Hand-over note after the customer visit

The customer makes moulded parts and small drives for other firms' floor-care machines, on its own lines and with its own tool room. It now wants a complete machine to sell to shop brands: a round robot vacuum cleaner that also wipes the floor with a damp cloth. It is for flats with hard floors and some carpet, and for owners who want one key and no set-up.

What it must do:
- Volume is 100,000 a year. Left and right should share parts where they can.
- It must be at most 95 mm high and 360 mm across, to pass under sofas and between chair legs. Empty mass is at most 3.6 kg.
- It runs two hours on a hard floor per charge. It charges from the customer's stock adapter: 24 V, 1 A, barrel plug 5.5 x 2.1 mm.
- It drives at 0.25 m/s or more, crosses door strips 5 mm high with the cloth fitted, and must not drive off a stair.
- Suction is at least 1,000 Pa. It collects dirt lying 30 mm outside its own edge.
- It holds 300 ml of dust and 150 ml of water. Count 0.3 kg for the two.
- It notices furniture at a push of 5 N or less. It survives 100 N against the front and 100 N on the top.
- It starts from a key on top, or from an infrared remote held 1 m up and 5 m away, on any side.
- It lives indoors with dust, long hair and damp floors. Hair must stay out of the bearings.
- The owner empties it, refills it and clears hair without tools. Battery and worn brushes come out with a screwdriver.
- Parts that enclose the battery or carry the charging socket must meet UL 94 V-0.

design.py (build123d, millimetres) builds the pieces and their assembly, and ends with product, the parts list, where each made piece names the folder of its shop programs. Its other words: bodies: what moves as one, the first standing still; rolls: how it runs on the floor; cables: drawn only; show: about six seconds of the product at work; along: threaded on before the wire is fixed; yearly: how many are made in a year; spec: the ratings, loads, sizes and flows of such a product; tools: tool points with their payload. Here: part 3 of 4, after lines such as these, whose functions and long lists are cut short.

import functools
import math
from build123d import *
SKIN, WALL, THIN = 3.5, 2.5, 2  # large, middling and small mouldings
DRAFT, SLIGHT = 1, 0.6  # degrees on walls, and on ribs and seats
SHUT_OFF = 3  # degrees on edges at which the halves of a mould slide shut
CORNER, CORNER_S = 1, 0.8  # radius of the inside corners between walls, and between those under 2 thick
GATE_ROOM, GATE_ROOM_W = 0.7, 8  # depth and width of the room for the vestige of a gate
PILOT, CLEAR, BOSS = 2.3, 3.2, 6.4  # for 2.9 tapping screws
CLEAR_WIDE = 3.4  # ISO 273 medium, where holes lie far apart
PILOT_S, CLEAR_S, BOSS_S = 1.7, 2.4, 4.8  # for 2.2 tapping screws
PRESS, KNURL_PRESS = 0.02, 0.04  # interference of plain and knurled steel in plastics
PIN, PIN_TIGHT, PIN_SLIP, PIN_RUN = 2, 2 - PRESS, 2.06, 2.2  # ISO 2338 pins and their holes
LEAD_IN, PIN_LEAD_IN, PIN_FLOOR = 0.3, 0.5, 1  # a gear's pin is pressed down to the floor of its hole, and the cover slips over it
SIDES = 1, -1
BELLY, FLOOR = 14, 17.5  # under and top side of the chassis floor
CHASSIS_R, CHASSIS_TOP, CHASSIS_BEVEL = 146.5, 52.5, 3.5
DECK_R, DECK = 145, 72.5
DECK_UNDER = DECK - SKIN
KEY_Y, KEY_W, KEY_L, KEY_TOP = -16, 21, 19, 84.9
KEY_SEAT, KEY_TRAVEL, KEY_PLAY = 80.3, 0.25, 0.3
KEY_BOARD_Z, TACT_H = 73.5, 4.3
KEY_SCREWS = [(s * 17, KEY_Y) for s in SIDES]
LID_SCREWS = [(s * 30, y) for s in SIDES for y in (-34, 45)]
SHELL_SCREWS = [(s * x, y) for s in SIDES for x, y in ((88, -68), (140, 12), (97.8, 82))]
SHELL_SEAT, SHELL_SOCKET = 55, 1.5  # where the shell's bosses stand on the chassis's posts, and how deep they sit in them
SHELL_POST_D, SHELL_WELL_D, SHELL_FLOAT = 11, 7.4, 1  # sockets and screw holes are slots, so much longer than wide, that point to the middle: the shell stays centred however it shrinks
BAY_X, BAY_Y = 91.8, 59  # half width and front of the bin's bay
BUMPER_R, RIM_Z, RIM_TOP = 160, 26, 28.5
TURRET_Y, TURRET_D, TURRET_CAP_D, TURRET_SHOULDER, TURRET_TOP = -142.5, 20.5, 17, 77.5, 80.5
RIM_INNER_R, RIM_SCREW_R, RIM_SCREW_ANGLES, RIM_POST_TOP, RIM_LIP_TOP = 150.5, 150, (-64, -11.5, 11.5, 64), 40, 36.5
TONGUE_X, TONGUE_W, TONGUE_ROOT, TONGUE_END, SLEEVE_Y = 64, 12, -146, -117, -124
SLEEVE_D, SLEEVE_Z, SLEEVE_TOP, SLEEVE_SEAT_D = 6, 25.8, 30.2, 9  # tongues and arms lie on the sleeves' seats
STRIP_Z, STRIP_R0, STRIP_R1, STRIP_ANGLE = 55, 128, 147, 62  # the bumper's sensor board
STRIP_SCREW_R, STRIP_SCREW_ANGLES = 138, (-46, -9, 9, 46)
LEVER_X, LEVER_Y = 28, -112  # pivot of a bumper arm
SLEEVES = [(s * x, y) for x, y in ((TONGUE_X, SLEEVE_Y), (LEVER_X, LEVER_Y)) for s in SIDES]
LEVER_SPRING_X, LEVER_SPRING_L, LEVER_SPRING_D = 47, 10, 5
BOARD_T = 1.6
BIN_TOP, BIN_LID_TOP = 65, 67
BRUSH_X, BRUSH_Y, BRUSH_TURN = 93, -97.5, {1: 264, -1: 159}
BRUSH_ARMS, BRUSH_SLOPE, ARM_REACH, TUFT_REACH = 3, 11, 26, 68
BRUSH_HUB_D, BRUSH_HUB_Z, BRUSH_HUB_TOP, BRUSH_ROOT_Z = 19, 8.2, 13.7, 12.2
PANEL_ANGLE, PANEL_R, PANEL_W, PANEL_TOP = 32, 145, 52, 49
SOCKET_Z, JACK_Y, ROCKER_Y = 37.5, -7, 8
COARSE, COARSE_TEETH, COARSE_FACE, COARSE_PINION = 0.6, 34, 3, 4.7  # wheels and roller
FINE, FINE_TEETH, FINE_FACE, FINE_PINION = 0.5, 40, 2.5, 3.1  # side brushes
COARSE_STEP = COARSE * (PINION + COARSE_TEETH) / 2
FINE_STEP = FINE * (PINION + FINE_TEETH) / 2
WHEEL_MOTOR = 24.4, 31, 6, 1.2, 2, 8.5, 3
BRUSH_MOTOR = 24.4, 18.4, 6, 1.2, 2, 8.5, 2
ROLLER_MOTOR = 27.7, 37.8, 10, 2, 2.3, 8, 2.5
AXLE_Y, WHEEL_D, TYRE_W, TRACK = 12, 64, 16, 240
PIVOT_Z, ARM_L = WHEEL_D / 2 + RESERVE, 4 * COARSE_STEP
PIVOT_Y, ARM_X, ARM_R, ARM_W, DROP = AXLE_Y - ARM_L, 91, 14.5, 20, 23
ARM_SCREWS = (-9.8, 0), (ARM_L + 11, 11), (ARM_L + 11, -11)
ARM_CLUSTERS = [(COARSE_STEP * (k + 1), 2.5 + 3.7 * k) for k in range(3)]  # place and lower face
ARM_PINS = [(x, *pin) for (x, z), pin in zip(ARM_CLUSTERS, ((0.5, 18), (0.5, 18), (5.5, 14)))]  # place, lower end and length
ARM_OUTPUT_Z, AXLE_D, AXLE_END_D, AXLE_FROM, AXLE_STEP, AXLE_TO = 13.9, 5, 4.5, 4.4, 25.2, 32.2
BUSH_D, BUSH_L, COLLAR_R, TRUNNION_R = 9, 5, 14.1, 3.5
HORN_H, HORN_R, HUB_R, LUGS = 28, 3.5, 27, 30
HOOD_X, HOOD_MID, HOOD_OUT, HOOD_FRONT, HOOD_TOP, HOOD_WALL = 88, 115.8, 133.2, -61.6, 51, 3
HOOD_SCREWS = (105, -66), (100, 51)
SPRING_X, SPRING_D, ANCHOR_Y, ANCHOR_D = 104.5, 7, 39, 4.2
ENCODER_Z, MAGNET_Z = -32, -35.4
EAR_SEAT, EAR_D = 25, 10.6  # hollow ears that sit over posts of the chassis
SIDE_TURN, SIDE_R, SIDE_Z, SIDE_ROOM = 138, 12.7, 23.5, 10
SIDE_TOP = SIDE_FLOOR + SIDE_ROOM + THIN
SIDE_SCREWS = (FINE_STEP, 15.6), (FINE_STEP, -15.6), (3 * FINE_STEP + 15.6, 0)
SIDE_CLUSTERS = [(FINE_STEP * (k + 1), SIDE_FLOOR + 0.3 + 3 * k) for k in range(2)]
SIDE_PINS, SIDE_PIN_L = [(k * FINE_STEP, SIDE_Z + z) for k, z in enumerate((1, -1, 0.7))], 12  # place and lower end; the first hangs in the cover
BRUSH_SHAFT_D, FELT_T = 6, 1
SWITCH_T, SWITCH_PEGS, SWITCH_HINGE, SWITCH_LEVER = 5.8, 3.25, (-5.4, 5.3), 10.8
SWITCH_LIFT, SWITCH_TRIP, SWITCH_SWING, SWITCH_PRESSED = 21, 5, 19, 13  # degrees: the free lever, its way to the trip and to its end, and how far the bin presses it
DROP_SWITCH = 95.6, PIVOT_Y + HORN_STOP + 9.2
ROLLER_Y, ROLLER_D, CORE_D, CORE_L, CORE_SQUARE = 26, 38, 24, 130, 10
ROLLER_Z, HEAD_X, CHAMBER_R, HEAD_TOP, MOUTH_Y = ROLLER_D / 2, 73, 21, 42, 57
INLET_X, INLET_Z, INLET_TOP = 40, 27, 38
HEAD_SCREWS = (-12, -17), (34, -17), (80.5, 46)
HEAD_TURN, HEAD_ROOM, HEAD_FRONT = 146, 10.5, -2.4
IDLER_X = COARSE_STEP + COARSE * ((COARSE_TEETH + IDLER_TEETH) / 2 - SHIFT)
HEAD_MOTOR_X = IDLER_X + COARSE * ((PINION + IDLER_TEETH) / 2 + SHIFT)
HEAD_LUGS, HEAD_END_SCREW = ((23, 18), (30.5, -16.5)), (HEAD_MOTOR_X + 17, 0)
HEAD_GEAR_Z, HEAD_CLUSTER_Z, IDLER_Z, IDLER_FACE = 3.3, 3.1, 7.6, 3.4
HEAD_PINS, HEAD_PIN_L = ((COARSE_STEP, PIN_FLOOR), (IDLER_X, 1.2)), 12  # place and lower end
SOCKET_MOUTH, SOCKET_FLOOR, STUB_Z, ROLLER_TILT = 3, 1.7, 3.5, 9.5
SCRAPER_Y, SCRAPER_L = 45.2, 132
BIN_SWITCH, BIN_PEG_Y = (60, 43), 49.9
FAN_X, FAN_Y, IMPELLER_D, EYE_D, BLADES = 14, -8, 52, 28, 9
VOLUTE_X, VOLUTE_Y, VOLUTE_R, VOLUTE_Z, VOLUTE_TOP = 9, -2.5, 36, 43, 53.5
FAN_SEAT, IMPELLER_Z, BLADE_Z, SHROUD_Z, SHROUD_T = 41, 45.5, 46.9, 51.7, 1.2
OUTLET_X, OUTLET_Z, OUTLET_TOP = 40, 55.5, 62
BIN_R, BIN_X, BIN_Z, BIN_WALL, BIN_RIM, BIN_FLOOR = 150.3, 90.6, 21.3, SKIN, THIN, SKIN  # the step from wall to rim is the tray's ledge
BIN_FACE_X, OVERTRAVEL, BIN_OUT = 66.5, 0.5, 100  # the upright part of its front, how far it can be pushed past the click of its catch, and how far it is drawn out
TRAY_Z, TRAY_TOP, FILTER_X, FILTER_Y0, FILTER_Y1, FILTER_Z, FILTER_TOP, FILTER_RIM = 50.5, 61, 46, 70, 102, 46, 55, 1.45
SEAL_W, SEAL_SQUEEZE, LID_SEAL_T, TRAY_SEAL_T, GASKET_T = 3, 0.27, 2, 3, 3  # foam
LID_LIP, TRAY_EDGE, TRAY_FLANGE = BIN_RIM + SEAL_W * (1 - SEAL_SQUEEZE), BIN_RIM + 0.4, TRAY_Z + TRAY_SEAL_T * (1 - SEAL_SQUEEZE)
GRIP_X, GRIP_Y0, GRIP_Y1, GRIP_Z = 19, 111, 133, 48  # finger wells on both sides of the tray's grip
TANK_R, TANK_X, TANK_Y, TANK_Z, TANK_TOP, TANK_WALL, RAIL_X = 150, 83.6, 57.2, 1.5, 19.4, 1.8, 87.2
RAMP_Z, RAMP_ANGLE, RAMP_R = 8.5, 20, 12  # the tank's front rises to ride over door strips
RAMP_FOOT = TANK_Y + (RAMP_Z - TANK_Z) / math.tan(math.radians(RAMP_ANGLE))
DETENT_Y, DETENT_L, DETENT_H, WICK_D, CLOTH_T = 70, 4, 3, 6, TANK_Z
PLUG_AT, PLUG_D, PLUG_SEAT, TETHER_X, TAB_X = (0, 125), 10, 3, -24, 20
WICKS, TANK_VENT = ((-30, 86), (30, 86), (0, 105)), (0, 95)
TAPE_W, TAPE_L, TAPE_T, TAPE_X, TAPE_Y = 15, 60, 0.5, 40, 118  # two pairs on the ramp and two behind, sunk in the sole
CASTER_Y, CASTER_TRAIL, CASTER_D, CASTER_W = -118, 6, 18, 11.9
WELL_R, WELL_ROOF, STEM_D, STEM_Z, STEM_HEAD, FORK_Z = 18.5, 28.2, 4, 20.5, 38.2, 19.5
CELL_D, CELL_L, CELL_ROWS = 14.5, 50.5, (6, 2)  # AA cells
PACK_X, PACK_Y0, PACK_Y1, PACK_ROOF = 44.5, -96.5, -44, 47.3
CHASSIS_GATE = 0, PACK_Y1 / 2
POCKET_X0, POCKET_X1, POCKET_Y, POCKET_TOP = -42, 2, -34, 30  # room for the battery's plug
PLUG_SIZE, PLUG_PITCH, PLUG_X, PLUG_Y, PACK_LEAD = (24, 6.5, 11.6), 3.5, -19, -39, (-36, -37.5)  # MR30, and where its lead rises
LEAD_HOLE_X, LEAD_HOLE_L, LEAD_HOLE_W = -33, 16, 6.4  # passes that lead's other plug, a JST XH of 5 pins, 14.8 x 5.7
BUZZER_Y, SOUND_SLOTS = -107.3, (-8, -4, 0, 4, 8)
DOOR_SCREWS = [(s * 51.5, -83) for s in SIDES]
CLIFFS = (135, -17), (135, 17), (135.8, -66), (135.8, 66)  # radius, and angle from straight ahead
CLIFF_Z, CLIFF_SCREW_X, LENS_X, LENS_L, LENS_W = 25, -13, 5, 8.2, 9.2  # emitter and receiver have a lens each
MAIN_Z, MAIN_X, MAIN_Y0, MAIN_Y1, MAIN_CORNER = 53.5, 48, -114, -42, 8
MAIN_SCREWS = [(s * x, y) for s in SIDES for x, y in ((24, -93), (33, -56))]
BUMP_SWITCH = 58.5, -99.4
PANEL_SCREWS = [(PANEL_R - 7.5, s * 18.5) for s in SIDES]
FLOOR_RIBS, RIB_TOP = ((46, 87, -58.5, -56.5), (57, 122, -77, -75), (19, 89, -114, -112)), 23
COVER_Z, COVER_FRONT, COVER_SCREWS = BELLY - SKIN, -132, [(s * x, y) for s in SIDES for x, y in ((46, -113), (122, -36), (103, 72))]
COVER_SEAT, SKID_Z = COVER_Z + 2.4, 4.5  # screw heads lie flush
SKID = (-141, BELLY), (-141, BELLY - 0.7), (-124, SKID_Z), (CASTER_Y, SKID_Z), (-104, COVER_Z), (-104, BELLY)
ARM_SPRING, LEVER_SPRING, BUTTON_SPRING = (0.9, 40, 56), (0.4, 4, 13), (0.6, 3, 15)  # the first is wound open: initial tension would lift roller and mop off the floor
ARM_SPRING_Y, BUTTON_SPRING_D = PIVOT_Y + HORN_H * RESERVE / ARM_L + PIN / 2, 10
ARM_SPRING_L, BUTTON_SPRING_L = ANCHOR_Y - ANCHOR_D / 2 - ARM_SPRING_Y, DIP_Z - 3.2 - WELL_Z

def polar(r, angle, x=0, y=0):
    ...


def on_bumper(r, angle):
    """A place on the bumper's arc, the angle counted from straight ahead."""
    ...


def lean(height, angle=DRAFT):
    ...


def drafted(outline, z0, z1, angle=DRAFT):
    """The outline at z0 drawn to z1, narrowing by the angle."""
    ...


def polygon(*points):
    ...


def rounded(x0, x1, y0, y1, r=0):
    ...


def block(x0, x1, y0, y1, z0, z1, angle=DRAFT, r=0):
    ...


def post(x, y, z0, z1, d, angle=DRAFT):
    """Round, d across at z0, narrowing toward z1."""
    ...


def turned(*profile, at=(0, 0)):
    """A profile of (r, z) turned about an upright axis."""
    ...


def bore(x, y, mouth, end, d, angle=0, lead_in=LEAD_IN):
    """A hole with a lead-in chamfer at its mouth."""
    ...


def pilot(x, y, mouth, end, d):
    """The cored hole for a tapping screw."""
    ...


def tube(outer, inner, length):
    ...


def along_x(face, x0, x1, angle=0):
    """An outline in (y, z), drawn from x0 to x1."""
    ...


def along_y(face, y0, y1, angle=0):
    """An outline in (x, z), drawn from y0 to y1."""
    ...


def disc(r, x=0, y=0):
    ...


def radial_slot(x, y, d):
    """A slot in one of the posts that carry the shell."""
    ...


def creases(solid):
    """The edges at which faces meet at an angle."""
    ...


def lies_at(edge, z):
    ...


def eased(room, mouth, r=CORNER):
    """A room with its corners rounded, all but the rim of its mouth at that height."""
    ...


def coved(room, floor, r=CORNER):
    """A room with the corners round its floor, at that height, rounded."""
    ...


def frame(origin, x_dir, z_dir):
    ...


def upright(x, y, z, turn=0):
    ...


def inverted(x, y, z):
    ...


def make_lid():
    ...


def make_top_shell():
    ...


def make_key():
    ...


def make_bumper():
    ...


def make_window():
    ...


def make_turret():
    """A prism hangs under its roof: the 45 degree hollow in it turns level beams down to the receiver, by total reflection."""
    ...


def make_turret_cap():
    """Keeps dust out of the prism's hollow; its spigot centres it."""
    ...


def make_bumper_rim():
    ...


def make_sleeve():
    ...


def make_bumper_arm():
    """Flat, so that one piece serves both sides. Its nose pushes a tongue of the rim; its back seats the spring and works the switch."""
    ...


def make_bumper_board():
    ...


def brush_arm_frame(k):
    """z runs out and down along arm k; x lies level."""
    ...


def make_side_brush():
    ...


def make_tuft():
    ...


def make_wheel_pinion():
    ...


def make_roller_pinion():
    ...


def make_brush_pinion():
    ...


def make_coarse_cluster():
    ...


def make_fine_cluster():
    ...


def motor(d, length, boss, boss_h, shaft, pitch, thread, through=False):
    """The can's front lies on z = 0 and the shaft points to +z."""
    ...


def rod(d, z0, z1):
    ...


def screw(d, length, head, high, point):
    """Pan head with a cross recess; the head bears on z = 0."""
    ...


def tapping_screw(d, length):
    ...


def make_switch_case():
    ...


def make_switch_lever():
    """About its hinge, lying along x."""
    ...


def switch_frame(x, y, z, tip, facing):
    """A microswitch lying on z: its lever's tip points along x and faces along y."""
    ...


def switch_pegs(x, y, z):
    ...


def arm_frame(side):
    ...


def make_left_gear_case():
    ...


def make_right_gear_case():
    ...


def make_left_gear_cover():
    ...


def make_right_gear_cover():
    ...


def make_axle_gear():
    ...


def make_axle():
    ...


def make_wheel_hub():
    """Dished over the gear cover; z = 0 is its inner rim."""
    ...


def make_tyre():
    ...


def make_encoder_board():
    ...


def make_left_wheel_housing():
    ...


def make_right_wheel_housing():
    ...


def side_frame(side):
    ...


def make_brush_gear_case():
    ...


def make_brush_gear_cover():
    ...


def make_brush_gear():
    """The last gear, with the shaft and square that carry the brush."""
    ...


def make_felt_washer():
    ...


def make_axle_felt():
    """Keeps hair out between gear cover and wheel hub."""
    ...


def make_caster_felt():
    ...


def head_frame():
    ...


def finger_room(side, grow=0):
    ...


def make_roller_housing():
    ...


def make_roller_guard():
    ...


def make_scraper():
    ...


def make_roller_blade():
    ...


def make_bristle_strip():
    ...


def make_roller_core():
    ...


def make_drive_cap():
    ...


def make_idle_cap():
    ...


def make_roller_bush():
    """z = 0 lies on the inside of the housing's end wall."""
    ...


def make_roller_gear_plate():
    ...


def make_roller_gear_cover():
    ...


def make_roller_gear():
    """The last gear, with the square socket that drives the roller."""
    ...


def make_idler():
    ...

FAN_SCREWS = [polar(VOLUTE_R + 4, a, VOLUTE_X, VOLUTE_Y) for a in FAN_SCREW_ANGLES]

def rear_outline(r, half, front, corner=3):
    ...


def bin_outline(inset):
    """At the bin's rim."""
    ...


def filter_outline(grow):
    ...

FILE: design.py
def make_filter_tray():
    """A hood over the dust, with the filter sunk in it and a channel from there to the outlet. It lies loose on its seal, and lifts out by a grip."""
    grid, middle, wall, flange = FILTER_Z - 0.3, (FILTER_Y0 + FILTER_Y1) / 2, TRAY_EDGE + SEAL_W, TRAY_FLANGE + THIN
    channel = lambda grow: rounded(-FILTER_X - grow, FILTER_X + grow, BAY_Y - 5, FILTER_Y1 + grow, 2 + grow)
    wells = block(-GRIP_X - WALL, GRIP_X + WALL, GRIP_Y0 - WALL, GRIP_Y1 + WALL, TRAY_TOP, GRIP_Z - WALL, DRAFT, 4 + WALL)
    with BuildPart() as hollow:
        add(drafted(bin_outline(wall + WALL), TRAY_Z, TRAY_TOP - WALL, SLIGHT))
        add([drafted(channel(3), TRAY_TOP, TRAY_Z), wells], mode=Mode.SUBTRACT)
    with BuildPart() as tray:
        add([drafted(bin_outline(wall), TRAY_Z, flange, 0), drafted(bin_outline(TRAY_EDGE), TRAY_FLANGE, flange, 0), drafted(bin_outline(wall), flange, TRAY_TOP, SLIGHT), drafted(filter_outline(3), TRAY_TOP, grid - WALL), wells])
        add([coved(hollow.part.solid(), TRAY_TOP - WALL), coved(drafted(channel(1), TRAY_TOP, FILTER_TOP), FILTER_TOP, CORNER_S), drafted(filter_outline(0), FILTER_TOP, grid)], mode=Mode.SUBTRACT)
        add([coved(block(s * THIN / 2, s * GRIP_X, GRIP_Y0, GRIP_Y1, TRAY_TOP, GRIP_Z, DRAFT, 4), GRIP_Z) for s in SIDES], mode=Mode.SUBTRACT)
        add([block(s * 1, s * (FILTER_X - 2.5), middle + t, middle + t * (FILTER_Y1 - middle - 2.5), grid, grid - WALL, 0) for s in SIDES for t in SIDES], mode=Mode.SUBTRACT)
    return tray.part


def make_mesh():
    with BuildPart() as mesh:
        extrude(filter_outline(-0.4), 0.3)
    return mesh.part


def make_filter():
    """Pleated paper."""
    pleats, reach = 22, FILTER_X - FILTER_RIM
    ridge = [(reach * (k / pleats - 1), FILTER_Z + (0.5, 7.2)[k % 2]) for k in range(2 * pleats + 1)]
    with BuildPart() as pack:
        add(along_y(polygon(*ridge, *[(x, z + 1.3) for x, z in ridge[::-1]]), FILTER_Y0 + FILTER_RIM, FILTER_Y1 - FILTER_RIM))
    return pack.part

def make_filter_frame():
    """Foam; only the bead round its top is squeezed in the tray."""
    with BuildPart() as rim:
        add([drafted(filter_outline(-0.25), FILTER_Z, FILTER_TOP, 0), drafted(filter_outline(THIN - FILTER_RIM), FILTER_TOP - 2.5, FILTER_TOP, 0)])
        add(block(FILTER_RIM - FILTER_X, FILTER_X - FILTER_RIM, FILTER_Y0 + FILTER_RIM, FILTER_Y1 - FILTER_RIM, FILTER_Z, FILTER_TOP, 0), mode=Mode.SUBTRACT)
    return rim.part


def make_filter_tab():
    """A ribbon to pull the filter out by."""
    root = (FILTER_Y1, FILTER_TOP), (FILTER_Y1 - FILTER_RIM, FILTER_TOP), (FILTER_Y1 - 18, TRAY_TOP - 1)
    with BuildPart() as tab:
        with BuildSketch(Plane.YZ):
            Polygon(*root, *[(y, z + 0.3) for y, z in root[::-1]], align=None)
        extrude(amount=7, both=True)
    return tab.part


GASKET_WINDOWS = (-INLET_X, INLET_X, INLET_Z, INLET_TOP), (-OUTLET_X, OUTLET_X, OUTLET_Z, OUTLET_TOP)
GASKET_OUTLINE = -INLET_X - 4, INLET_X + 4, INLET_Z - 4, BIN_TOP
FLAP_OUTLINE, FLAP_T = (-INLET_X - 2.5, INLET_X + 2.5, INLET_Z - 1.5, INLET_TOP + 5), 0.5


def make_bin_gasket():
    with BuildPart() as gasket:
        with BuildSketch():
            add(rounded(*GASKET_OUTLINE, 3))
            add([rounded(*window, 2) for window in GASKET_WINDOWS], mode=Mode.SUBTRACT)
        extrude(amount=GASKET_T)
    return gasket.part


def make_flap():
    with BuildPart() as flap:
        extrude(rounded(*FLAP_OUTLINE, 2), FLAP_T)
    return flap.part


def tank_outline(inset):
    return rear_outline(TANK_R - inset, TANK_X - inset, TANK_Y + inset, 5 - inset)


def sole(lift):
    """The line of the tank's underside in (y, z), from the front, lifted by so much."""
    centre = RAMP_FOOT + lean(RAMP_R, RAMP_ANGLE / 2), TANK_Z + RAMP_R
    bend = [polar(RAMP_R - lift, 270 - RAMP_ANGLE * k / 2, *centre) for k in (2, 1, 0)]
    return [Edge.make_line(polar(lift, 90 - RAMP_ANGLE, TANK_Y, RAMP_Z), bend[0]), Edge.make_three_point_arc(*bend), Edge.make_line(bend[2], (170, TANK_Z + lift))]


def above_sole(lift):
    line = sole(lift)
    front, rear = line[0].position_at(0), line[-1].position_at(1)
    corners = rear, (rear.X, 30), (TANK_Y - 5, 30), (TANK_Y - 5, front.Y + lean(front.X - TANK_Y + 5, RAMP_ANGLE)), front
    return along_x(Face(Wire([*line, *(Edge.make_line(a, b) for a, b in zip(corners, corners[1:]))])), -90, 90)


def tape_frames():
    """On the sole."""
    ramp = Location((0, (TANK_Y + RAMP_FOOT) / 2 - 0.3, (RAMP_Z + TANK_Z) / 2 + lean(0.3, RAMP_ANGLE)), (-RAMP_ANGLE, 0, 0))
    return [place * upright(s * TAPE_X, 0, 0) for place in (ramp, upright(0, TAPE_Y, TANK_Z)) for s in SIDES]


def over_tapes(grow, angle):
    plans = [rounded(-TAPE_L / 2 - grow, TAPE_L / 2 + grow, -TAPE_W / 2 - grow, TAPE_W / 2 + grow, 2 + grow).moved(upright(*spot(place, 0, 0), 0)) for place in tape_frames()]
    return [drafted(plan, 0, TANK_TOP, angle) for plan in plans]


def wick_seat(x, y):
    return post(x, y, TANK_Z, TANK_Z + WICK_D, WICK_D - 0.2, SHUT_OFF)


def make_tank():
    floor, sunk = TANK_Z + TANK_WALL, 2 * TAPE_T
    room = lambda lift: eased(drafted(tank_outline(TANK_WALL), TANK_TOP, TANK_Z).intersect(above_sole(lift)).solid(), TANK_TOP, CORNER_S)
    baffles = [block(s * 45 - 0.8, s * 45 + 0.8, 82, 106, floor, TANK_TOP, SLIGHT) for s in SIDES]
    with BuildPart() as water:
        add(room(TANK_WALL))
        add(over_tapes(TANK_WALL, DRAFT), mode=Mode.SUBTRACT)
        add(room(TANK_WALL + sunk))
    with BuildPart() as tank:
        add([drafted(tank_outline(0), TANK_TOP, TANK_Z - 1)] + [block(s * (TANK_X - 1), s * RAIL_X, BAY_Y + 3, 116, FLOOR, TANK_TOP, 0) for s in SIDES])
        fillet([edge for edge in creases(tank.part) if lies_at(edge, FLOOR) and abs(edge.center().X) < TANK_X], CORNER_S)  # under the rails
        add(above_sole(0), mode=Mode.INTERSECT)
        add([block(s * (TANK_X + 0.2), s * (RAIL_X + 1), DETENT_Y - 0.2, DETENT_Y + DETENT_L + 0.2, FLOOR - CORNER_S, TANK_TOP, 0) for s in SIDES], mode=Mode.SUBTRACT)
        add([water.part] + [recess.cut(above_sole(sunk)) for recess in over_tapes(0.3, DRAFT)], mode=Mode.SUBTRACT)
        add([post(x, y, floor, TANK_Z + WICK_D + 1.2, WICK_D + 3) for x, y in WICKS] + baffles)  # wick seats and baffles
        fillet([edge for edge in creases(tank.part) if lies_at(edge, floor) and any(baffle.distance_to(edge.center()) < 1e-3 for baffle in baffles)], CORNER_S)
        add([wick_seat(x, y) for x, y in WICKS] + [block(x - 5.5, x + 5.5, y - 0.75, y + 0.75, floor, TANK_TOP, -SLIGHT) for x, y in WICKS], mode=Mode.SUBTRACT)  # slots feed the wicks from the floor up
    return tank.part


def tank_channel():
    """Along the lid, where the bin's gate passes and the vent draws air."""
    half = GATE_ROOM_W / 2
    return block(-half, half, TANK_VENT[1] - half, TANK_R + half, TANK_TOP + TANK_WALL, BIN_Z - GATE_ROOM, 30, 3)


def make_tank_lid():
    top, (x, y) = TANK_TOP + TANK_WALL, PLUG_AT
    recesses = lambda grow: [block(x + TETHER_X - 6 - grow, x + TAB_X + 14 + grow, y - 10 - grow, y + 10 + grow, top, top - PLUG_SEAT - grow, DRAFT, 5 + grow),
                             block(x + 10.5 - grow, x + TAB_X + 13 + grow, y - 9 - grow, y + 9 + grow, top - PLUG_SEAT, top - 7 - grow, DRAFT, 4 + grow)]  # for the plug, and for a finger under its tab
    with BuildPart() as lid:
        add([drafted(tank_outline(0), TANK_TOP, top, 0), drafted(tank_outline(TANK_WALL + 0.15), TANK_TOP, TANK_TOP - 1.2, 0)])
        add(drafted(tank_outline(TANK_WALL + 1.25), TANK_TOP, TANK_TOP - 1.2, 0), mode=Mode.SUBTRACT)
        add(recesses(TANK_WALL))
        fillet([edge for edge in creases(lid.part) if lies_at(edge, TANK_TOP) and recesses(TANK_WALL)[0].distance_to(edge.position_at(0.5)) < 1e-3], CORNER_S)
        add([*(coved(recess, recess.bounding_box().min.Z, CORNER_S) for recess in recesses(0)), tank_channel(), bore(x, y, top - PLUG_SEAT, TANK_Z, PLUG_D)], mode=Mode.SUBTRACT)
        add(post(x + TETHER_X, y, top - PLUG_SEAT, top - 0.3, 3.6))  # for the plug's tether
        add(post(*TANK_VENT, top, TANK_TOP, 1, 0), mode=Mode.SUBTRACT)  # lets air in as the water leaves
    return lid.part


def make_tank_plug():
    """With a tab to pull, and a tether."""
    r, top = PLUG_D / 2, PLUG_SEAT - 0.6
    with BuildPart() as plug:
        with BuildSketch(Plane.XZ):
            Polygon((0, top), (0, 0.6), (r - 1.6, 0.6), (r - 1.5, -4.5), (r - 0.5, -4.5), (r + 0.3, -3), (r + 0.3, 0), (8, 0), (8, top), align=None)
        revolve(axis=Axis.Z)
        add([block(4, TAB_X, -6, 6, top, top - 1.6, 0, 3), block(TETHER_X, -4, -2, 2, top, top - 1, 0), post(TETHER_X, 0, 0, top, 8, 0)])
        add(post(TETHER_X, 0, 0, top, 3, 0), mode=Mode.SUBTRACT)
    return plug.part


def make_wick():
    with BuildPart() as wick:
        Cylinder(WICK_D / 2, WICK_D, align=(Align.CENTER, Align.CENTER, Align.MIN))
    return wick.part


def make_mop_cloth():
    """It lies against the sole, and its front is drawn up the ramp."""
    half, bend = TANK_X - 0.4, RAMP_FOOT + lean(RAMP_R, RAMP_ANGLE / 2)
    with BuildPart() as cloth:
        with BuildSketch():
            add(tank_outline(0.4))
            add(rounded(-half - 1, half + 1, 0, bend), mode=Mode.SUBTRACT)
        extrude(amount=CLOTH_T)
        inner, outer = sole(0)[:2], sole(-CLOTH_T)[:2]
        ends = [Edge.make_line(a.position_at(t), b.position_at(t)) for a, b, t in zip(inner, outer, (0, 1))]
        add(along_x(Face(Wire([*inner, *outer, *ends])), -half, half))
    return cloth.part


# ================================================================ chassis and what sits straight on it


def cliff_frame(r, angle):
    return upright(*polar(r, angle - 90), 0, angle)


def lens_frames():
    return [cliff_frame(*c) * upright(s * LENS_X, 0, 0) for c in CLIFFS for s in SIDES]


def spot(place, x, y):
    return tuple((place * Location((x, y, 0))).position)[:2]


def door_outline(grow):
    with BuildSketch() as plan:
        add(rounded(-PACK_X - 1.8 - grow, PACK_X + 1.8 + grow, PACK_Y0 - 1.8 - grow, POCKET_Y + 1.8 + grow, 3 + grow))
        with Locations((0, DOOR_SCREWS[0][1])):
            SlotCenterToCenter(2 * DOOR_SCREWS[0][0], 9 + 2 * grow)
    return plan.face()


def chassis_room():
    return coved(post(0, 0, FLOOR, CHASSIS_TOP, 2 * (CHASSIS_R - SKIN), -SLIGHT), FLOOR)


def bay_room():
    return eased(block(-BAY_X, BAY_X, BAY_Y - OVERTRAVEL + lean(BIN_TOP - FLOOR, SLIGHT), 170, FLOOR, DECK, -SLIGHT), DECK)


def chassis_posts():
    """Every post that takes a 2.9 screw from above: place, top, and the end of its hole."""
    ears = [(s * x, y) for s in SIDES for x, y in HOOD_SCREWS] + list(HEAD_SCREWS) + [spot(upright(0, 0, 0, PANEL_ANGLE), x, y) for x, y in PANEL_SCREWS]
    posts = [(x, y, EAR_SEAT, FLOOR - 0.7) for x, y in ears]
    posts += [(*spot(side_frame(s), x, y), SIDE_Z, BELLY + 1) for s in SIDES for x, y in SIDE_SCREWS]
    posts += [(x, y, SLEEVE_Z, FLOOR - 0.7) for x, y in SLEEVES]
    return posts + [(x, y, VOLUTE_Z, VOLUTE_Z - 9) for x, y in FAN_SCREWS[:2]]


def floor_openings():
    """What goes through both the chassis and the bottom cover."""
    with BuildSketch() as plan:
        add([rounded(-HEAD_X - 0.5, HEAD_X + 0.5, HEAD_FRONT, MOUTH_Y), rounded(-HOOD_X + 0.1, 0, HEAD_FRONT, 41), rounded(0, HEAD_X + 4, ROLLER_Y - 7, ROLLER_Y + 7)])  # roller head, its gearbox and its bush
        add(rounded(-TANK_X - 0.4, TANK_X + 0.4, MOUTH_Y - 1, 170))
        for s in SIDES:
            add([rounded(s * (ARM_X - 0.5), s * (HOOD_MID - 2.3), PIVOT_Y - 8, 32), rounded(s * (HOOD_MID - 5.6), s * (HOOD_OUT - HOOD_WALL), -26.3, 47.3)])  # arm and wheel
            add(finger_room(s))
    return plan.sketch


def make_chassis():
    edge = BELLY + CHASSIS_BEVEL
    outside = lambda top: turned((0, BELLY), (CHASSIS_R - CHASSIS_BEVEL, BELLY), (CHASSIS_R, edge), (CHASSIS_R - lean(top - edge, SLIGHT), top), (0, top))
    lever_z = (RIM_Z + RIM_TOP) / 2
    seat_y, post_top = LEVER_Y + 3 + LEVER_SPRING_L, SHELL_SEAT + SHELL_SOCKET
    cliff_posts = [spot(cliff_frame(*c), CLIFF_SCREW_X, 0) for c in CLIFFS]
    with BuildPart() as chassis:
        add(outside(CHASSIS_TOP))
        add(chassis_room(), mode=Mode.SUBTRACT)
        # notches in the wall for the socket panel, the brush drives, and the bumper's tongues and outer bosses
        notch = lambda half, z, angle: block(130, 150, -half, half, z, CHASSIS_TOP, -DRAFT).rotate(Axis.Z, angle)
        add([notch(PANEL_W / 2 - 2.5, EAR_SEAT - 0.4, PANEL_ANGLE)] + [notch(SIDE_R + 0.8, RIB_TOP, math.degrees(math.atan2(BRUSH_Y, s * BRUSH_X))) for s in SIDES], mode=Mode.SUBTRACT)
        add(block(PANEL_R - THIN - 0.05, 150, -PANEL_W / 2 - 0.3, PANEL_W / 2 + 0.3, EAR_SEAT - 0.4, CHASSIS_TOP, -SLIGHT).rotate(Axis.Z, PANEL_ANGLE), mode=Mode.SUBTRACT)  # the wall backs the panel's edges
        add([block(s * (TONGUE_X - TONGUE_W / 2 - 1), s * (TONGUE_X + TONGUE_W / 2 + 1), -150, -110, RIM_Z - 0.6, CHASSIS_TOP, -DRAFT) for s in SIDES], mode=Mode.SUBTRACT)
        add([notch(8, RIM_Z - 0.6, math.degrees(math.atan2(y, x))) for x, y in (on_bumper(RIM_SCREW_R, RIM_SCREW_ANGLES[k]) for k in (0, -1))], mode=Mode.SUBTRACT)
        add([block(s * x0, s * x1, y0, y1, FLOOR, RIB_TOP - 0.2) for s in SIDES for x0, x1, y0, y1 in FLOOR_RIBS])
        # the bin's bay: walls, stops, rails and the tank's detents
        add([block(s * (BAY_X - 8), s * (BAY_X + SKIN + 0.5), BAY_Y - 2.8, 170, FLOOR, BIN_LID_TOP, SLIGHT).intersect(outside(DECK)).solid() for s in SIDES])
        add(bay_room(), mode=Mode.SUBTRACT)
        add([block(s * (RAIL_X + 0.5), s * (BAY_X + 1), y - 0.8, y + 0.8, FLOOR, BIN_Z) for s in SIDES for y in (66, 81, 96, 111)])
        add([block(s * (TANK_X + 0.8), s * RAIL_X, DETENT_Y, DETENT_Y + DETENT_L, FLOOR, FLOOR + DETENT_H) for s in SIDES])
        # battery bay and caster well
        add([drafted(door_outline(3.2), FLOOR, FLOOR + WALL), block(-PACK_X - 3, PACK_X + 3, PACK_Y0 - 3, PACK_Y1 + 3, FLOOR, PACK_ROOF + 3, SLIGHT, 4)])
        add([block(POCKET_X0 - WALL, POCKET_X1 + WALL, PACK_Y1 - 4, POCKET_Y + WALL, FLOOR, POCKET_TOP + WALL, SLIGHT, 3)] + [post(x, y, FLOOR, 27.5, BOSS) for x, y in DOOR_SCREWS])
        add([post(0, CASTER_Y, FLOOR, WELL_ROOF + WALL, 2 * (WELL_R + WALL)), post(0, CASTER_Y, WELL_ROOF + WALL, STEM_HEAD - 0.2, STEM_D + 5)])
        # posts
        add([post(x, y, top, FLOOR, BOSS - 0.3, -SLIGHT) for x, y, top, end in chassis_posts()] + [post(x, y, PACK_ROOF + 3, MAIN_Z, BOSS_S + 0.4) for x, y in MAIN_SCREWS])
        add([post(x, y, FLOOR, CLIFF_Z, BOSS_S) for x, y in cliff_posts] + [post(x, y, FLOOR, RIB_TOP, BOSS) for x, y in COVER_SCREWS])
        add([block(LENS_L / 2 - LENS_X + 0.25, LENS_X - LENS_L / 2 - 0.25, -LENS_W / 2 - 1, LENS_W / 2 + 1, FLOOR, CLIFF_Z, SLIGHT).moved(cliff_frame(*c)) for c in CLIFFS])  # black walls between emitter and receiver
        add([post(x, y, FLOOR, post_top, SHELL_POST_D, SLIGHT) for x, y in SHELL_SCREWS])
        add([post(x, y, SLEEVE_Z, FLOOR, SLEEVE_SEAT_D, -SLIGHT) for x, y in SLEEVES])
        add([block(s * TONGUE_X - 1, s * TONGUE_X + 1, SLEEVE_Y, LEVER_Y + 1.5, FLOOR, SLEEVE_Z, SLIGHT) for s in SIDES])  # ribs that carry each tongue's end and arm's nose
        for s in SIDES:
            for r, x0, x1, top in ((COLLAR_R + 0.25, HOOD_X, HOOD_X + 2.2, PIVOT_Z - 8), (TRUNNION_R + 0.2, HOOD_MID - 2, HOOD_MID + 0.2, PIVOT_Z - 2.6)):  # saddles under the arm's trunnions
                add(block(s * x0, s * x1, PIVOT_Y - r + 0.1, PIVOT_Y + r - 0.1, FLOOR, top, SLIGHT).cut(along_x(disc(r, PIVOT_Y, PIVOT_Z), s * 80, s * 120)))
            add([post(s * BUMP_SWITCH[0] + t * SWITCH_PEGS, BUMP_SWITCH[1], FLOOR, lever_z - SWITCH_T / 2, 3.8) for t in SIDES] + switch_pegs(s * BUMP_SWITCH[0], BUMP_SWITCH[1], lever_z - SWITCH_T / 2))
            x, r = s * LEVER_SPRING_X, LEVER_SPRING_D / 2
            add(block(x - r - 1.7, x + r + 1.7, seat_y - 4, seat_y + 2.2, FLOOR, lever_z + r + 1, SLIGHT))  # cradle of a bumper spring
            add([block(x - r - 0.1, x + r + 0.1, seat_y - 5, seat_y, lever_z - r, CHASSIS_TOP, -SLIGHT), block(x - r + 0.4, x + r - 0.4, seat_y - 5, seat_y - 1.5, FLOOR + WALL, lever_z, -SLIGHT)], mode=Mode.SUBTRACT)
        # openings
        add([drafted(door_outline(0.3), BELLY, FLOOR), coved(block(-PACK_X, PACK_X, PACK_Y0, PACK_Y1, FLOOR, PACK_ROOF, SLIGHT, 1.2), PACK_ROOF, CORNER_S), coved(post(0, CASTER_Y, BELLY, WELL_ROOF, 2 * WELL_R), WELL_ROOF)], mode=Mode.SUBTRACT)
        add(block(-GATE_ROOM_W / 2, GATE_ROOM_W / 2, POCKET_Y, POCKET_Y + 1.8 + GATE_ROOM, BELLY, FLOOR), mode=Mode.SUBTRACT)  # beside the door's gate
        add(block(-TANK_X - CORNER_S, TANK_X + CORNER_S, BAY_Y, 170, FLOOR, FLOOR - CORNER_S, 45), mode=Mode.SUBTRACT)  # clears the fillets under the tank's rails
        with BuildSketch() as openings:
            add(floor_openings())
            add([disc(BRUSH_SHAFT_D / 2 + 3.7, s * BRUSH_X, BRUSH_Y) for s in SIDES])
            add([rounded(-LENS_L / 2 - 0.15, LENS_L / 2 + 0.15, -LENS_W / 2 - 0.15, LENS_W / 2 + 0.15, 1.6).moved(place) for place in lens_frames()])
        add([drafted(opening, FLOOR, BELLY, -DRAFT) for opening in openings.faces()] + [pilot(x, y, BELLY, RIB_TOP, PILOT) for x, y in COVER_SCREWS], mode=Mode.SUBTRACT)
        add([block(POCKET_X0, POCKET_X1, PACK_Y1 - 3, POCKET_Y, FLOOR, POCKET_TOP, SLIGHT, 1), bore(0, CASTER_Y, STEM_HEAD - 0.2, WELL_ROOF, STEM_D + 0.25)], mode=Mode.SUBTRACT)
        add(block(LEAD_HOLE_X - LEAD_HOLE_L / 2, LEAD_HOLE_X + LEAD_HOLE_L / 2, PACK_LEAD[1] - LEAD_HOLE_W / 2, PACK_LEAD[1] + LEAD_HOLE_W / 2, POCKET_TOP, POCKET_TOP + WALL, -DRAFT, 1), mode=Mode.SUBTRACT)
        add([block(x - 1.1, x + 1.1, BUZZER_Y - 4, BUZZER_Y + 3.5, WELL_ROOF, WELL_ROOF + WALL, -DRAFT, 1) for x in SOUND_SLOTS], mode=Mode.SUBTRACT)  # under the buzzer
        # screw holes; the tall posts are cored from below
        add([pilot(x, y, top, end, PILOT) for x, y, top, end in chassis_posts()] + [post(x, y, BELLY, VOLUTE_Z - 11, 3.4, SLIGHT) for x, y in FAN_SCREWS[:2]], mode=Mode.SUBTRACT)
        add([pilot(x, y, CLIFF_Z, FLOOR, PILOT_S) for x, y in cliff_posts] + [pilot(x, y, MAIN_Z, PACK_ROOF, PILOT_S) for x, y in MAIN_SCREWS] + [pilot(x, y, FLOOR, 25.8, PILOT) for x, y in DOOR_SCREWS], mode=Mode.SUBTRACT)
        add([cut for x, y in SHELL_SCREWS for cut in (post(x, y, BELLY, SHELL_SEAT - WALL, SHELL_WELL_D, SLIGHT), drafted(radial_slot(x, y, CLEAR_WIDE), SHELL_SEAT - WALL, SHELL_SEAT, 0))], mode=Mode.SUBTRACT)
        sockets = (BOSS + 0.2, SHELL_SEAT, post_top, 0), (BOSS + 0.2, post_top - LEAD_IN, post_top, -45), (BOSS + 1, post_top, DECK, -SLIGHT)  # socket, lead-in, and room in the bay's wall
        add([drafted(radial_slot(x, y, d), *reach) for x, y in SHELL_SCREWS for d, *reach in sockets], mode=Mode.SUBTRACT)
    return chassis.part


def make_bottom_cover():
    """The smooth skid under the chassis; it closes the screw wells and shades the drop sensors."""
    r = CHASSIS_R - CHASSIS_BEVEL
    with BuildSketch() as openings:
        add([floor_openings(), door_outline(0.6), rounded(-WELL_R, WELL_R, PACK_Y0, -170), rounded(-HOOD_MID, -HEAD_X, HEAD_FRONT, 32)])
        add([disc(ARM_REACH + 2.5, s * BRUSH_X, BRUSH_Y) for s in SIDES] + [rounded(-LENS_X - LENS_L / 2 - 1, LENS_X + LENS_L / 2 + 1, LENS_W / 2 + 1, -30, 2).moved(cliff_frame(*c)) for c in CLIFFS])
    with BuildPart() as cover:
        add(turned((0, COVER_Z), (r - 2, COVER_Z), (r - 0.05, BELLY - 1.5), (r, BELLY), (0, BELLY)))
        add(along_x(polygon((COVER_FRONT + 6, COVER_Z), (COVER_FRONT, BELLY - 1), (COVER_FRONT - 0.05, BELLY), (-170, BELLY), (-170, COVER_Z)), -90, 90), mode=Mode.SUBTRACT)  # ramp for thresholds
        add(along_x(polygon(*SKID), -30, 30).intersect(block(-WELL_R - SKIN, WELL_R + SKIN, -150, -100, BELLY, 0, SLIGHT)).solid())
        add([drafted(opening, BELLY, SKID_Z, -DRAFT) for opening in openings.faces()], mode=Mode.SUBTRACT)
        add([cut for x, y in COVER_SCREWS for cut in (post(x, y, COVER_Z, BELLY, CLEAR, 0), post(x, y, COVER_Z, COVER_SEAT, 5.9))], mode=Mode.SUBTRACT)
        add(post(*CHASSIS_GATE, BELLY, BELLY - GATE_ROOM, GATE_ROOM_W, 45), mode=Mode.SUBTRACT)
    return cover.part


def make_battery_door():
    with BuildPart() as door:
        add(drafted(door_outline(0), BELLY, FLOOR))
        add([cut for x, y in DOOR_SCREWS for cut in (post(x, y, BELLY, FLOOR, CLEAR, 0), post(x, y, BELLY, FLOOR - THIN, 5.9))], mode=Mode.SUBTRACT)
    return door.part


def make_battery():
    """Twelve cells in two rows, in a sleeve."""
    with BuildPart() as pack:
        with BuildSketch(Plane.XZ):
            with GridLocations(CELL_D, CELL_D, *CELL_ROWS):
                Circle(CELL_D / 2 + 0.3)
            RectangleRounded(*(count * CELL_D - 2 for count in CELL_ROWS), CELL_D / 2)
        extrude(amount=CELL_L / 2 + 0.3, both=True)
    return pack.part


def make_battery_plug():
    with BuildPart() as plug:  # both halves, mated
        Box(*PLUG_SIZE, align=(Align.CENTER, Align.CENTER, Align.MIN))
        chamfer(plug.edges().filter_by(Axis.X), 0.8)
    return plug.part


def make_caster_fork():
    half, top, axle = CASTER_W / 2 + FELT_T - 0.05, FORK_Z + WALL, CASTER_D / 2  # the cheeks' draft makes up the room for the felt
    with BuildPart() as fork:
        add([block(-half - WALL, half + WALL, -CASTER_TRAIL - 6, 7, FORK_Z, top, 0, 3), post(0, 0, top, WELL_ROOF, STEM_D + 4.4)])
        with BuildSketch(Plane.YZ.offset(-12)) as cheek:
            Polygon((-CASTER_TRAIL - 3.9, axle + 0.5), (-CASTER_TRAIL + 2.9, axle - 2.7), (4, FORK_Z - 3), (4.1, FORK_Z), (-CASTER_TRAIL - 4.1, FORK_Z), align=None)
            with Locations((-CASTER_TRAIL, axle)):
                Circle(3.9)
        cheeks = extrude(amount=24, mode=Mode.PRIVATE)
        add([cheeks.intersect(block(s * half, s * (half + WALL - 0.1), -20, 20, FORK_Z, 0, SLIGHT)).solid() for s in SIDES])
        add([bore(0, 0, WELL_ROOF, FORK_Z, STEM_D - KNURL_PRESS), along_x(disc(PIN_TIGHT / 2, -CASTER_TRAIL, axle), -12, 12)], mode=Mode.SUBTRACT)
    return fork.part


def make_caster_roller():
    r, half = CASTER_D / 2, CASTER_W / 2
    with BuildPart() as roller:
        with BuildSketch(Plane.XZ):
            with BuildLine():
                ThreePointArc((r - 1.4, -half), (r, 0), (r - 1.4, half))
                Polyline((r - 1.4, half), (r - 2.6, half), (r - 2.8, 1), (3, 1), (2.8, half), (PIN_RUN / 2, half), (PIN_RUN / 2, -half), (2.8, -half), (3, -1), (r - 2.8, -1), (r - 2.6, -half), (r - 1.4, -half))
            make_face()
        revolve(axis=Axis.Z)
    return roller.part


STEM_PROFILE = [(0, STEM_Z), (STEM_D / 2 - 0.4, STEM_Z), (STEM_D / 2, STEM_Z + 0.4), (STEM_D / 2, STEM_HEAD), (3.5, STEM_HEAD), (3.5, STEM_HEAD + 1.1), (3.1, STEM_HEAD + 1.5), (0, STEM_HEAD + 1.5)]


FORK_HALF = CASTER_W / 2 + FELT_T - 0.05 + WALL
CASTER_AXLE_PROFILE = [(0, -9), (PIN / 2 - 0.3, -9), (PIN / 2, -8.7), (PIN / 2, FORK_HALF), (1.6, FORK_HALF), (1.6, FORK_HALF + 0.7), (0, FORK_HALF + 0.7)]


def make_caster_axle():
    with BuildPart() as axle:  # knurled under its head, drawn plain
        with BuildSketch(Plane.XZ):
            Polygon(*CASTER_AXLE_PROFILE, align=None)
        revolve(axis=Axis.Z)
    return axle.part


def make_caster_stem():
    with BuildPart() as stem:  # knurled where it sits in the fork, drawn plain
        with BuildSketch(Plane.XZ):
            Polygon(*STEM_PROFILE, align=None)
        revolve(axis=Axis.Z)
    return stem.part


def make_cliff_lens():
    a, b = LENS_L / 2, LENS_W / 2
    with BuildPart() as lens:
        add([block(-a, a, -b, b, FLOOR, BELLY, DRAFT, 1.5), block(-a, a, -b - 1, b + 1, FLOOR, FLOOR + 1.2, 0, 1), block(-a, a, -b, b, FLOOR, CLIFF_Z, SLIGHT, 1.5)])
        add(block(-a + 1, a - 1, -b + 1.2, b - 1.2, CLIFF_Z, BELLY + 1.2, SLIGHT, 0.5), mode=Mode.SUBTRACT)
    return lens.part


def make_cliff_board():
    with BuildPart() as board:
        with BuildSketch():
            add(rounded(-16, 15, -5.5, 5.5))
            add(disc(CLEAR_S / 2, CLIFF_SCREW_X, 0), mode=Mode.SUBTRACT)
        extrude(amount=BOARD_T)
    return board.part


def make_key_board():
    with BuildPart() as board:
        with BuildSketch():
            add(rounded(-21, 21, KEY_Y - 16, KEY_Y + 11))
            add([disc(CLEAR_S / 2, x, y) for x, y in KEY_SCREWS], mode=Mode.SUBTRACT)
        extrude(amount=BOARD_T)
    return board.part


def make_main_board():
    with BuildPart() as board:
        with BuildSketch() as plan:
            add(rounded(-MAIN_X, MAIN_X, MAIN_Y0, MAIN_Y1))
            chamfer(plan.vertices().group_by(Axis.Y)[0], MAIN_CORNER)
            add([disc(CLEAR_S / 2, x, y) for x, y in MAIN_SCREWS], mode=Mode.SUBTRACT)
        extrude(amount=BOARD_T)
    return board.part


def make_socket_panel():
    """Its own x points outward."""
    inside = PANEL_R - THIN
    with BuildPart() as panel:
        add(along_x(rounded(-PANEL_W / 2, PANEL_W / 2, EAR_SEAT - 0.1, PANEL_TOP), PANEL_R, inside))
        add([along_x(rounded(y - 4, y + 4, EAR_SEAT - 0.05, EAR_SEAT + THIN + 0.05), inside, x - 4, SLIGHT) for x, y in PANEL_SCREWS])
        add([post(x, y, EAR_SEAT - 1, EAR_SEAT + 3, CLEAR, 0) for x, y in PANEL_SCREWS], mode=Mode.SUBTRACT)
        add([along_x(disc(4.1, JACK_Y, SOCKET_Z), inside, PANEL_R), along_x(rounded(ROCKER_Y - 4.25, ROCKER_Y + 4.25, SOCKET_Z - 6.85, SOCKET_Z + 6.85), inside, PANEL_R)], mode=Mode.SUBTRACT)  # 13.7 x 8.5 rocker cut-out
    return panel.part


def make_jack():
    """Panel socket for a 5.5 x 2.1 barrel plug, M8 x 1."""
    with BuildPart() as jack:
        add(turned((0, -13), (3.25, -13), (3.25, -8), (4, -8), (4, 0), (5, 0), (5, 2), (2.85, 2), (2.85, -7), (1, -7), (1, 0.5), (0, 0.5)))
    return jack.part


def make_jack_nut():
    with BuildPart() as nut:
        with BuildSketch():
            RegularPolygon(6.5, 6, major_radius=False)
            Circle(4, mode=Mode.SUBTRACT)
        extrude(amount=4)
    return nut.part


def make_rocker_housing():
    with BuildPart() as housing:
        add([block(-7.5, 7.5, -5.25, 5.25, 0, 1.5, 0), block(-6.7, 6.7, -4.15, 4.15, 0, -10.5, 0)] + [block(x - 0.4, x + 0.4, -1.4, 1.4, -10.5, -16.5, 0) for x in (0, 5)])
        add([along_y(polygon((s * 6.7, -THIN), (s * 7.3, -THIN), (s * 6.7, -7)), -1.8, 1.8) for s in SIDES])
        add([block(-5.6, 5.6, -3.4, 3.4, 1.5, -4, 0), along_y(disc(0.65, 0, 0.75), -3.9, 3.9)], mode=Mode.SUBTRACT)
    return housing.part


def make_rocker():
    """About its pivot."""
    with BuildPart() as rocker:
        add([along_y(polygon((0, 1.05), (-5, 2), (-5.2, 0), (-4.6, -2), (4.6, -2), (5.2, 0), (5, 2)), -3.25, 3.25), along_y(disc(0.6), -3.8, 3.8)])
    return rocker.part


def make_tact_switch():
    with BuildPart() as body:
        add([block(-3, 3, -3, 3, 0, 3.5, 0)] + [block(s * 3, s * 4.5, t * 2.25 - 0.35, t * 2.25 + 0.35, 0, 0.3, 0) for s in SIDES for t in SIDES])
        add(post(0, 0, 3.5, 2 - KEY_TRAVEL, 3.6, 0), mode=Mode.SUBTRACT)
    return body.part


def coil(outer, spring, length):
    with BuildPart() as part:
        add(tube(outer, outer - 2 * spring[0], length))
    return part.part


def make_suspension_spring():
    return coil(SPRING_D, ARM_SPRING, ARM_SPRING_L)


def make_bumper_spring():
    return coil(LEVER_SPRING_D, LEVER_SPRING, LEVER_SPRING_L)


def make_button_spring():
    return coil(BUTTON_SPRING_D, BUTTON_SPRING, BUTTON_SPRING_L)


# ================================================================ assembly


def at(x=0, y=0, z=0):
    return Location((x, y, z))


def swung(angle):
    return Location(SWITCH_HINGE + (0,), (0, 0, angle))


ARMS, DRIVES, HEAD = [arm_frame(s) for s in SIDES], [side_frame(s) for s in SIDES], head_frame()
BRUSHES = [upright(s * BRUSH_X, BRUSH_Y, 0, BRUSH_TURN[s]) for s in SIDES]
ENCODERS = [arm_frame(s) * inverted(0, 0, ENCODER_Z) * upright(0, 0, 0, 90 + 90 * s) for s in SIDES]

BRUSH_MOTORS = [drive * inverted(3 * FINE_STEP, 0, SIDE_TOP) for drive in DRIVES]
ROLLER, FAN, PANEL = HEAD * at(z=-HEAD_X), at(FAN_X, FAN_Y, FAN_SEAT), upright(0, 0, 0, PANEL_ANGLE)
JACK, ROCKER = [PANEL * frame((PANEL_R, y, SOCKET_Z), (0, 0, 1), (1, 0, 0)) for y in (JACK_Y, ROCKER_Y)]
LEVER_Z = (RIM_Z + RIM_TOP) / 2
SWITCHES = [switch_frame(s * BUMP_SWITCH[0], BUMP_SWITCH[1], LEVER_Z - SWITCH_T / 2, s, -1) for s in SIDES] + [switch_frame(s * DROP_SWITCH[0], DROP_SWITCH[1], HOOD_TOP, -s, -1) for s in SIDES] + [switch_frame(*BIN_SWITCH, HEAD_TOP, 1, 1)]
BIN_FRONT = Location(Plane.XZ)
TACT = at(0, KEY_Y, KEY_BOARD_Z + BOARD_T)

if __name__ == "__main__":
    screw_29x9, screw_29x13, screw_29x19, screw_29x22 = [tapping_screw(2.9, length) for length in (9.5, 13, 19, 22)]
    screw_22x6, screw_22x9 = [tapping_screw(2.2, length) for length in (6.5, 9.5)]
    screw_m2, screw_m25, screw_m3 = screw(2, 4, 4, 1.6, False), screw(2.5, 5, 5, 2.1, False), screw(3, 5, 5.6, 2.4, False)
    pin_10, pin_12, pin_14, pin_18 = [rod(PIN, 0, length) for length in (10, 12, 14, 18)]
    sleeve, bumper_arm, bumper_spring, switch_case, switch_lever = make_sleeve(), make_bumper_arm(), make_bumper_spring(), make_switch_case(), make_switch_lever()
    wheel_motor, wheel_rotor, wheel_pinion = motor(*WHEEL_MOTOR, through=True), rod(WHEEL_MOTOR[4], -39, 7), make_wheel_pinion()
    coarse_cluster, axle_gear, axle, hub, tyre = make_coarse_cluster(), make_axle_gear(), make_axle(), make_wheel_hub(), make_tyre()
    bush, magnet, encoder_board, suspension_spring = tube(BUSH_D, AXLE_D + 0.04, BUSH_L), tube(10, WHEEL_MOTOR[4] - PRESS, 3), make_encoder_board(), make_suspension_spring()
    brush_motor, brush_rotor, brush_pinion = motor(*BRUSH_MOTOR), rod(BRUSH_MOTOR[4], 3 - BRUSH_MOTOR[1], 6), make_brush_pinion()
    brush_case, brush_cover, brush_gear, fine_cluster = make_brush_gear_case(), make_brush_gear_cover(), make_brush_gear(), make_fine_cluster()
    felt, side_brush, tuft, blade, strip = make_felt_washer(), make_side_brush(), make_tuft(), make_roller_blade(), make_bristle_strip()
    axle_felt, caster_felt = make_axle_felt(), make_caster_felt()
    lens, cliff_board, wick, tape = make_cliff_lens(), make_cliff_board(), make_wick(), block(-TAPE_L / 2, TAPE_L / 2, -TAPE_W / 2, TAPE_W / 2, 0, TAPE_T, 0, 2.5)
    assembly = Compound(children=[
        at() * make_chassis(),  # Chassis-1
        at() * make_top_shell(),  # Top shell-1
        *[inverted(x, y, SHELL_SEAT - WALL) * screw_29x9 for x, y in SHELL_SCREWS],  # Shell screw
        at() * make_lid(),  # Lid-1
        *[inverted(x, y, DECK_UNDER) * screw_29x9 for x, y in LID_SCREWS],  # Lid screw
        at() * make_key(),  # Key-1
        at(z=KEY_BOARD_Z) * make_key_board(),  # Key board-1
        *[at(x, y, KEY_BOARD_Z + BOARD_T) * screw_22x6 for x, y in KEY_SCREWS],  # Key board screw
        TACT * make_tact_switch(),  # Tact switch-1
        TACT * rod(3.5, 2, TACT_H),  # Tact button-1
        at() * make_bumper(),  # Bumper-1
        at() * make_window(),  # Window-1
        at(0, TURRET_Y) * make_turret(),  # Turret-1
        at(0, TURRET_Y) * make_turret_cap(),  # Turret cap-1
        at(z=STRIP_Z) * make_bumper_board(),  # Bumper board-1
        *[inverted(*on_bumper(STRIP_SCREW_R, a), STRIP_Z) * screw_22x9 for a in STRIP_SCREW_ANGLES],  # Bumper board screw
        at() * make_bumper_rim(),  # Bumper rim-1
        *[inverted(*on_bumper(RIM_SCREW_R, a), RIM_POST_TOP - THIN) * screw_22x9 for a in RIM_SCREW_ANGLES],  # Rim screw
        *[at(x, y, SLEEVE_Z) * sleeve for x, y in SLEEVES],  # Sleeve
        *[at(x, y, SLEEVE_TOP) * screw_29x13 for x, y in SLEEVES],  # Sleeve screw
        *[frame((s * LEVER_X, LEVER_Y, LEVER_Z), (s, 0, 0), (0, 0, s)) * bumper_arm for s in SIDES],  # Bumper arm
        *[frame((s * LEVER_SPRING_X, LEVER_Y + 3, LEVER_Z), (1, 0, 0), (0, 1, 0)) * bumper_spring for s in SIDES],  # Bumper spring
        *[place * switch_case for place in SWITCHES],  # Microswitch
        *[place * swung(SWITCH_LIFT - SWITCH_PRESSED * (place is SWITCHES[-1])) * switch_lever for place in SWITCHES],  # Switch lever
        ARMS[0] * make_left_gear_case(),  # Left gear case-1
        ARMS[1] * make_right_gear_case(),  # Right gear case-1
        ARMS[0] * make_left_gear_cover(),  # Left gear cover-1
        ARMS[1] * make_right_gear_cover(),  # Right gear cover-1
        *[arm * at(x, y, ARM_W) * screw_22x9 for arm in ARMS for x, y in ARM_SCREWS],  # Gear case screw
        *[arm * wheel_motor for arm in ARMS],  # Wheel motor
        *[arm * wheel_rotor for arm in ARMS],  # Wheel rotor
        *[arm * at(0, s * WHEEL_MOTOR[5], THIN) * screw_m3 for arm in ARMS for s in SIDES],  # Wheel motor screw
        *[arm * at(z=THIN + 0.3) * wheel_pinion for arm in ARMS],  # Wheel pinion
        *[place * encoder_board for place in ENCODERS],  # Encoder board
        *[arm * inverted(0, 0, MAGNET_Z) * magnet for arm in ARMS],  # Magnet ring
        *[arm * at(x, 0, z) * pin_18 for arm in ARMS for x, z, length in ARM_PINS[:2]],  # Wheel gear pin
        *[arm * at(x, 0, z) * pin_14 for arm in ARMS for x, z, length in ARM_PINS[2:]],  # Third gear pin
        *[arm_frame(s) * at(0, s * HORN_H, PIN_FLOOR) * pin_18 for s in SIDES],  # Spring pin
        *[place * coarse_cluster for place in [arm * at(x, 0, z) for arm in ARMS for x, z in ARM_CLUSTERS] + [HEAD * inverted(COARSE_STEP, 0, HEAD_CLUSTER_Z + COARSE_FACE + COARSE_PINION)]],  # Coarse cluster
        *[arm * at(ARM_L, 0, z) * bush for arm in ARMS for z in (AXLE_FROM, ARM_W - THIN)],  # Axle bush
        *[arm * at(ARM_L, 0, ARM_OUTPUT_Z) * axle_gear for arm in ARMS],  # Axle gear
        *[arm * at(ARM_L) * axle for arm in ARMS],  # Axle
        *[arm * at(ARM_L, 0, AXLE_STEP - FELT_T) * axle_felt for arm in ARMS],  # Axle felt
        *[arm * at(ARM_L, 0, (TRACK - TYRE_W) / 2 - ARM_X) * hub for arm in ARMS],  # Wheel hub
        *[arm * at(ARM_L, 0, (TRACK - TYRE_W) / 2 - ARM_X) * upright(0, 0, 0, 90 - 90 * s) * tyre for s, arm in zip(SIDES, ARMS)],  # Tyre
        at() * make_left_wheel_housing(),  # Left wheel housing-1
        at() * make_right_wheel_housing(),  # Right wheel housing-1
        *[at(s * x, y, EAR_SEAT + THIN) * screw_29x9 for s in SIDES for x, y in HOOD_SCREWS],  # Wheel housing screw
        *[frame((s * SPRING_X, ARM_SPRING_Y, PIVOT_Z + HORN_H), (1, 0, 0), (0, 1, 0)) * suspension_spring for s in SIDES],  # Suspension spring
        *[drive * brush_case for drive in DRIVES],  # Brush gear case
        *[drive * brush_cover for drive in DRIVES],  # Brush gear cover
        *[drive * at(x, y, SIDE_TOP) * screw_29x22 for drive in DRIVES for x, y in SIDE_SCREWS],  # Brush drive screw
        *[place * brush_motor for place in BRUSH_MOTORS],  # Brush motor
        *[place * brush_rotor for place in BRUSH_MOTORS],  # Brush rotor
        *[place * at(0, s * BRUSH_MOTOR[5], THIN) * screw_m2 for place in BRUSH_MOTORS for s in SIDES],  # Brush motor screw
        *[place * at(z=THIN + 0.4) * brush_pinion for place in BRUSH_MOTORS],  # Brush pinion
        *[drive * at(x, 0, z) * pin_12 for drive in DRIVES for x, z in SIDE_PINS],  # Brush gear pin
        *[drive * inverted(x, 0, z + FINE_FACE + FINE_PINION) * fine_cluster for drive in DRIVES for x, z in SIDE_CLUSTERS],  # Fine cluster
        *[place * brush_gear for place in BRUSHES],  # Brush gear
        *[place * at(z=BRUSH_HUB_TOP) * felt for place in BRUSHES],  # Felt washer
        *[place * side_brush for place in BRUSHES],  # Side brush
        *[place * brush_arm_frame(k) * tuft for place in BRUSHES for k in range(BRUSH_ARMS)],  # Tuft
        *[place * inverted(0, 0, BRUSH_HUB_Z) * screw_22x9 for place in BRUSHES],  # Side brush screw
        at() * make_roller_housing(),  # Roller housing-1
        *[at(x, y, EAR_SEAT + THIN) * screw_29x9 for x, y in HEAD_SCREWS],  # Roller housing screw
        HEAD * make_roller_gear_plate(),  # Roller gear plate-1
        HEAD * make_roller_gear_cover(),  # Roller gear cover-1
        *[HEAD * inverted(x, y, z) * screw_22x9 for (x, y), z in zip((*HEAD_LUGS, HEAD_END_SCREW), (-WALL, -WALL, 0))],  # Roller gearbox screw
        HEAD * at(HEAD_MOTOR_X) * motor(*ROLLER_MOTOR),  # Roller motor-1
        HEAD * at(HEAD_MOTOR_X) * rod(ROLLER_MOTOR[4], 3 - ROLLER_MOTOR[1], 12),  # Roller rotor-1
        *[HEAD * at(HEAD_MOTOR_X, s * ROLLER_MOTOR[5], THIN) * screw_m25 for s in SIDES],  # Roller motor screw
        HEAD * at(HEAD_MOTOR_X, 0, IDLER_Z - 0.1) * make_roller_pinion(),  # Roller pinion-1
        *[HEAD * at(x, 0, z) * pin_12 for x, z in HEAD_PINS],  # Roller gear pin
        HEAD * at(z=STUB_Z) * pin_10,  # Stub pin-1
        HEAD * at(IDLER_X, 0, IDLER_Z) * make_idler(),  # Idler-1
        HEAD * make_roller_gear(),  # Roller gear-1
        ROLLER * make_roller_core(),  # Roller core-1
        *[ROLLER * upright(0, 0, 0, turn) * blade for turn in (0, 180)],  # Roller blade
        *[ROLLER * upright(0, 0, 0, turn) * strip for turn in (90, 270)],  # Bristle strip
        ROLLER * at(z=CORE_L / 2) * make_drive_cap(),  # Drive cap-1
        ROLLER * inverted(0, 0, -CORE_L / 2) * make_idle_cap(),  # Idle cap-1
        ROLLER * inverted(0, 0, WALL - HEAD_X) * make_roller_bush(),  # Roller bush-1
        at() * make_roller_guard(),  # Roller guard-1
        frame((0, SCRAPER_Y, 0), (0, 1, 0), (1, 0, 0)) * make_scraper(),  # Scraper-1
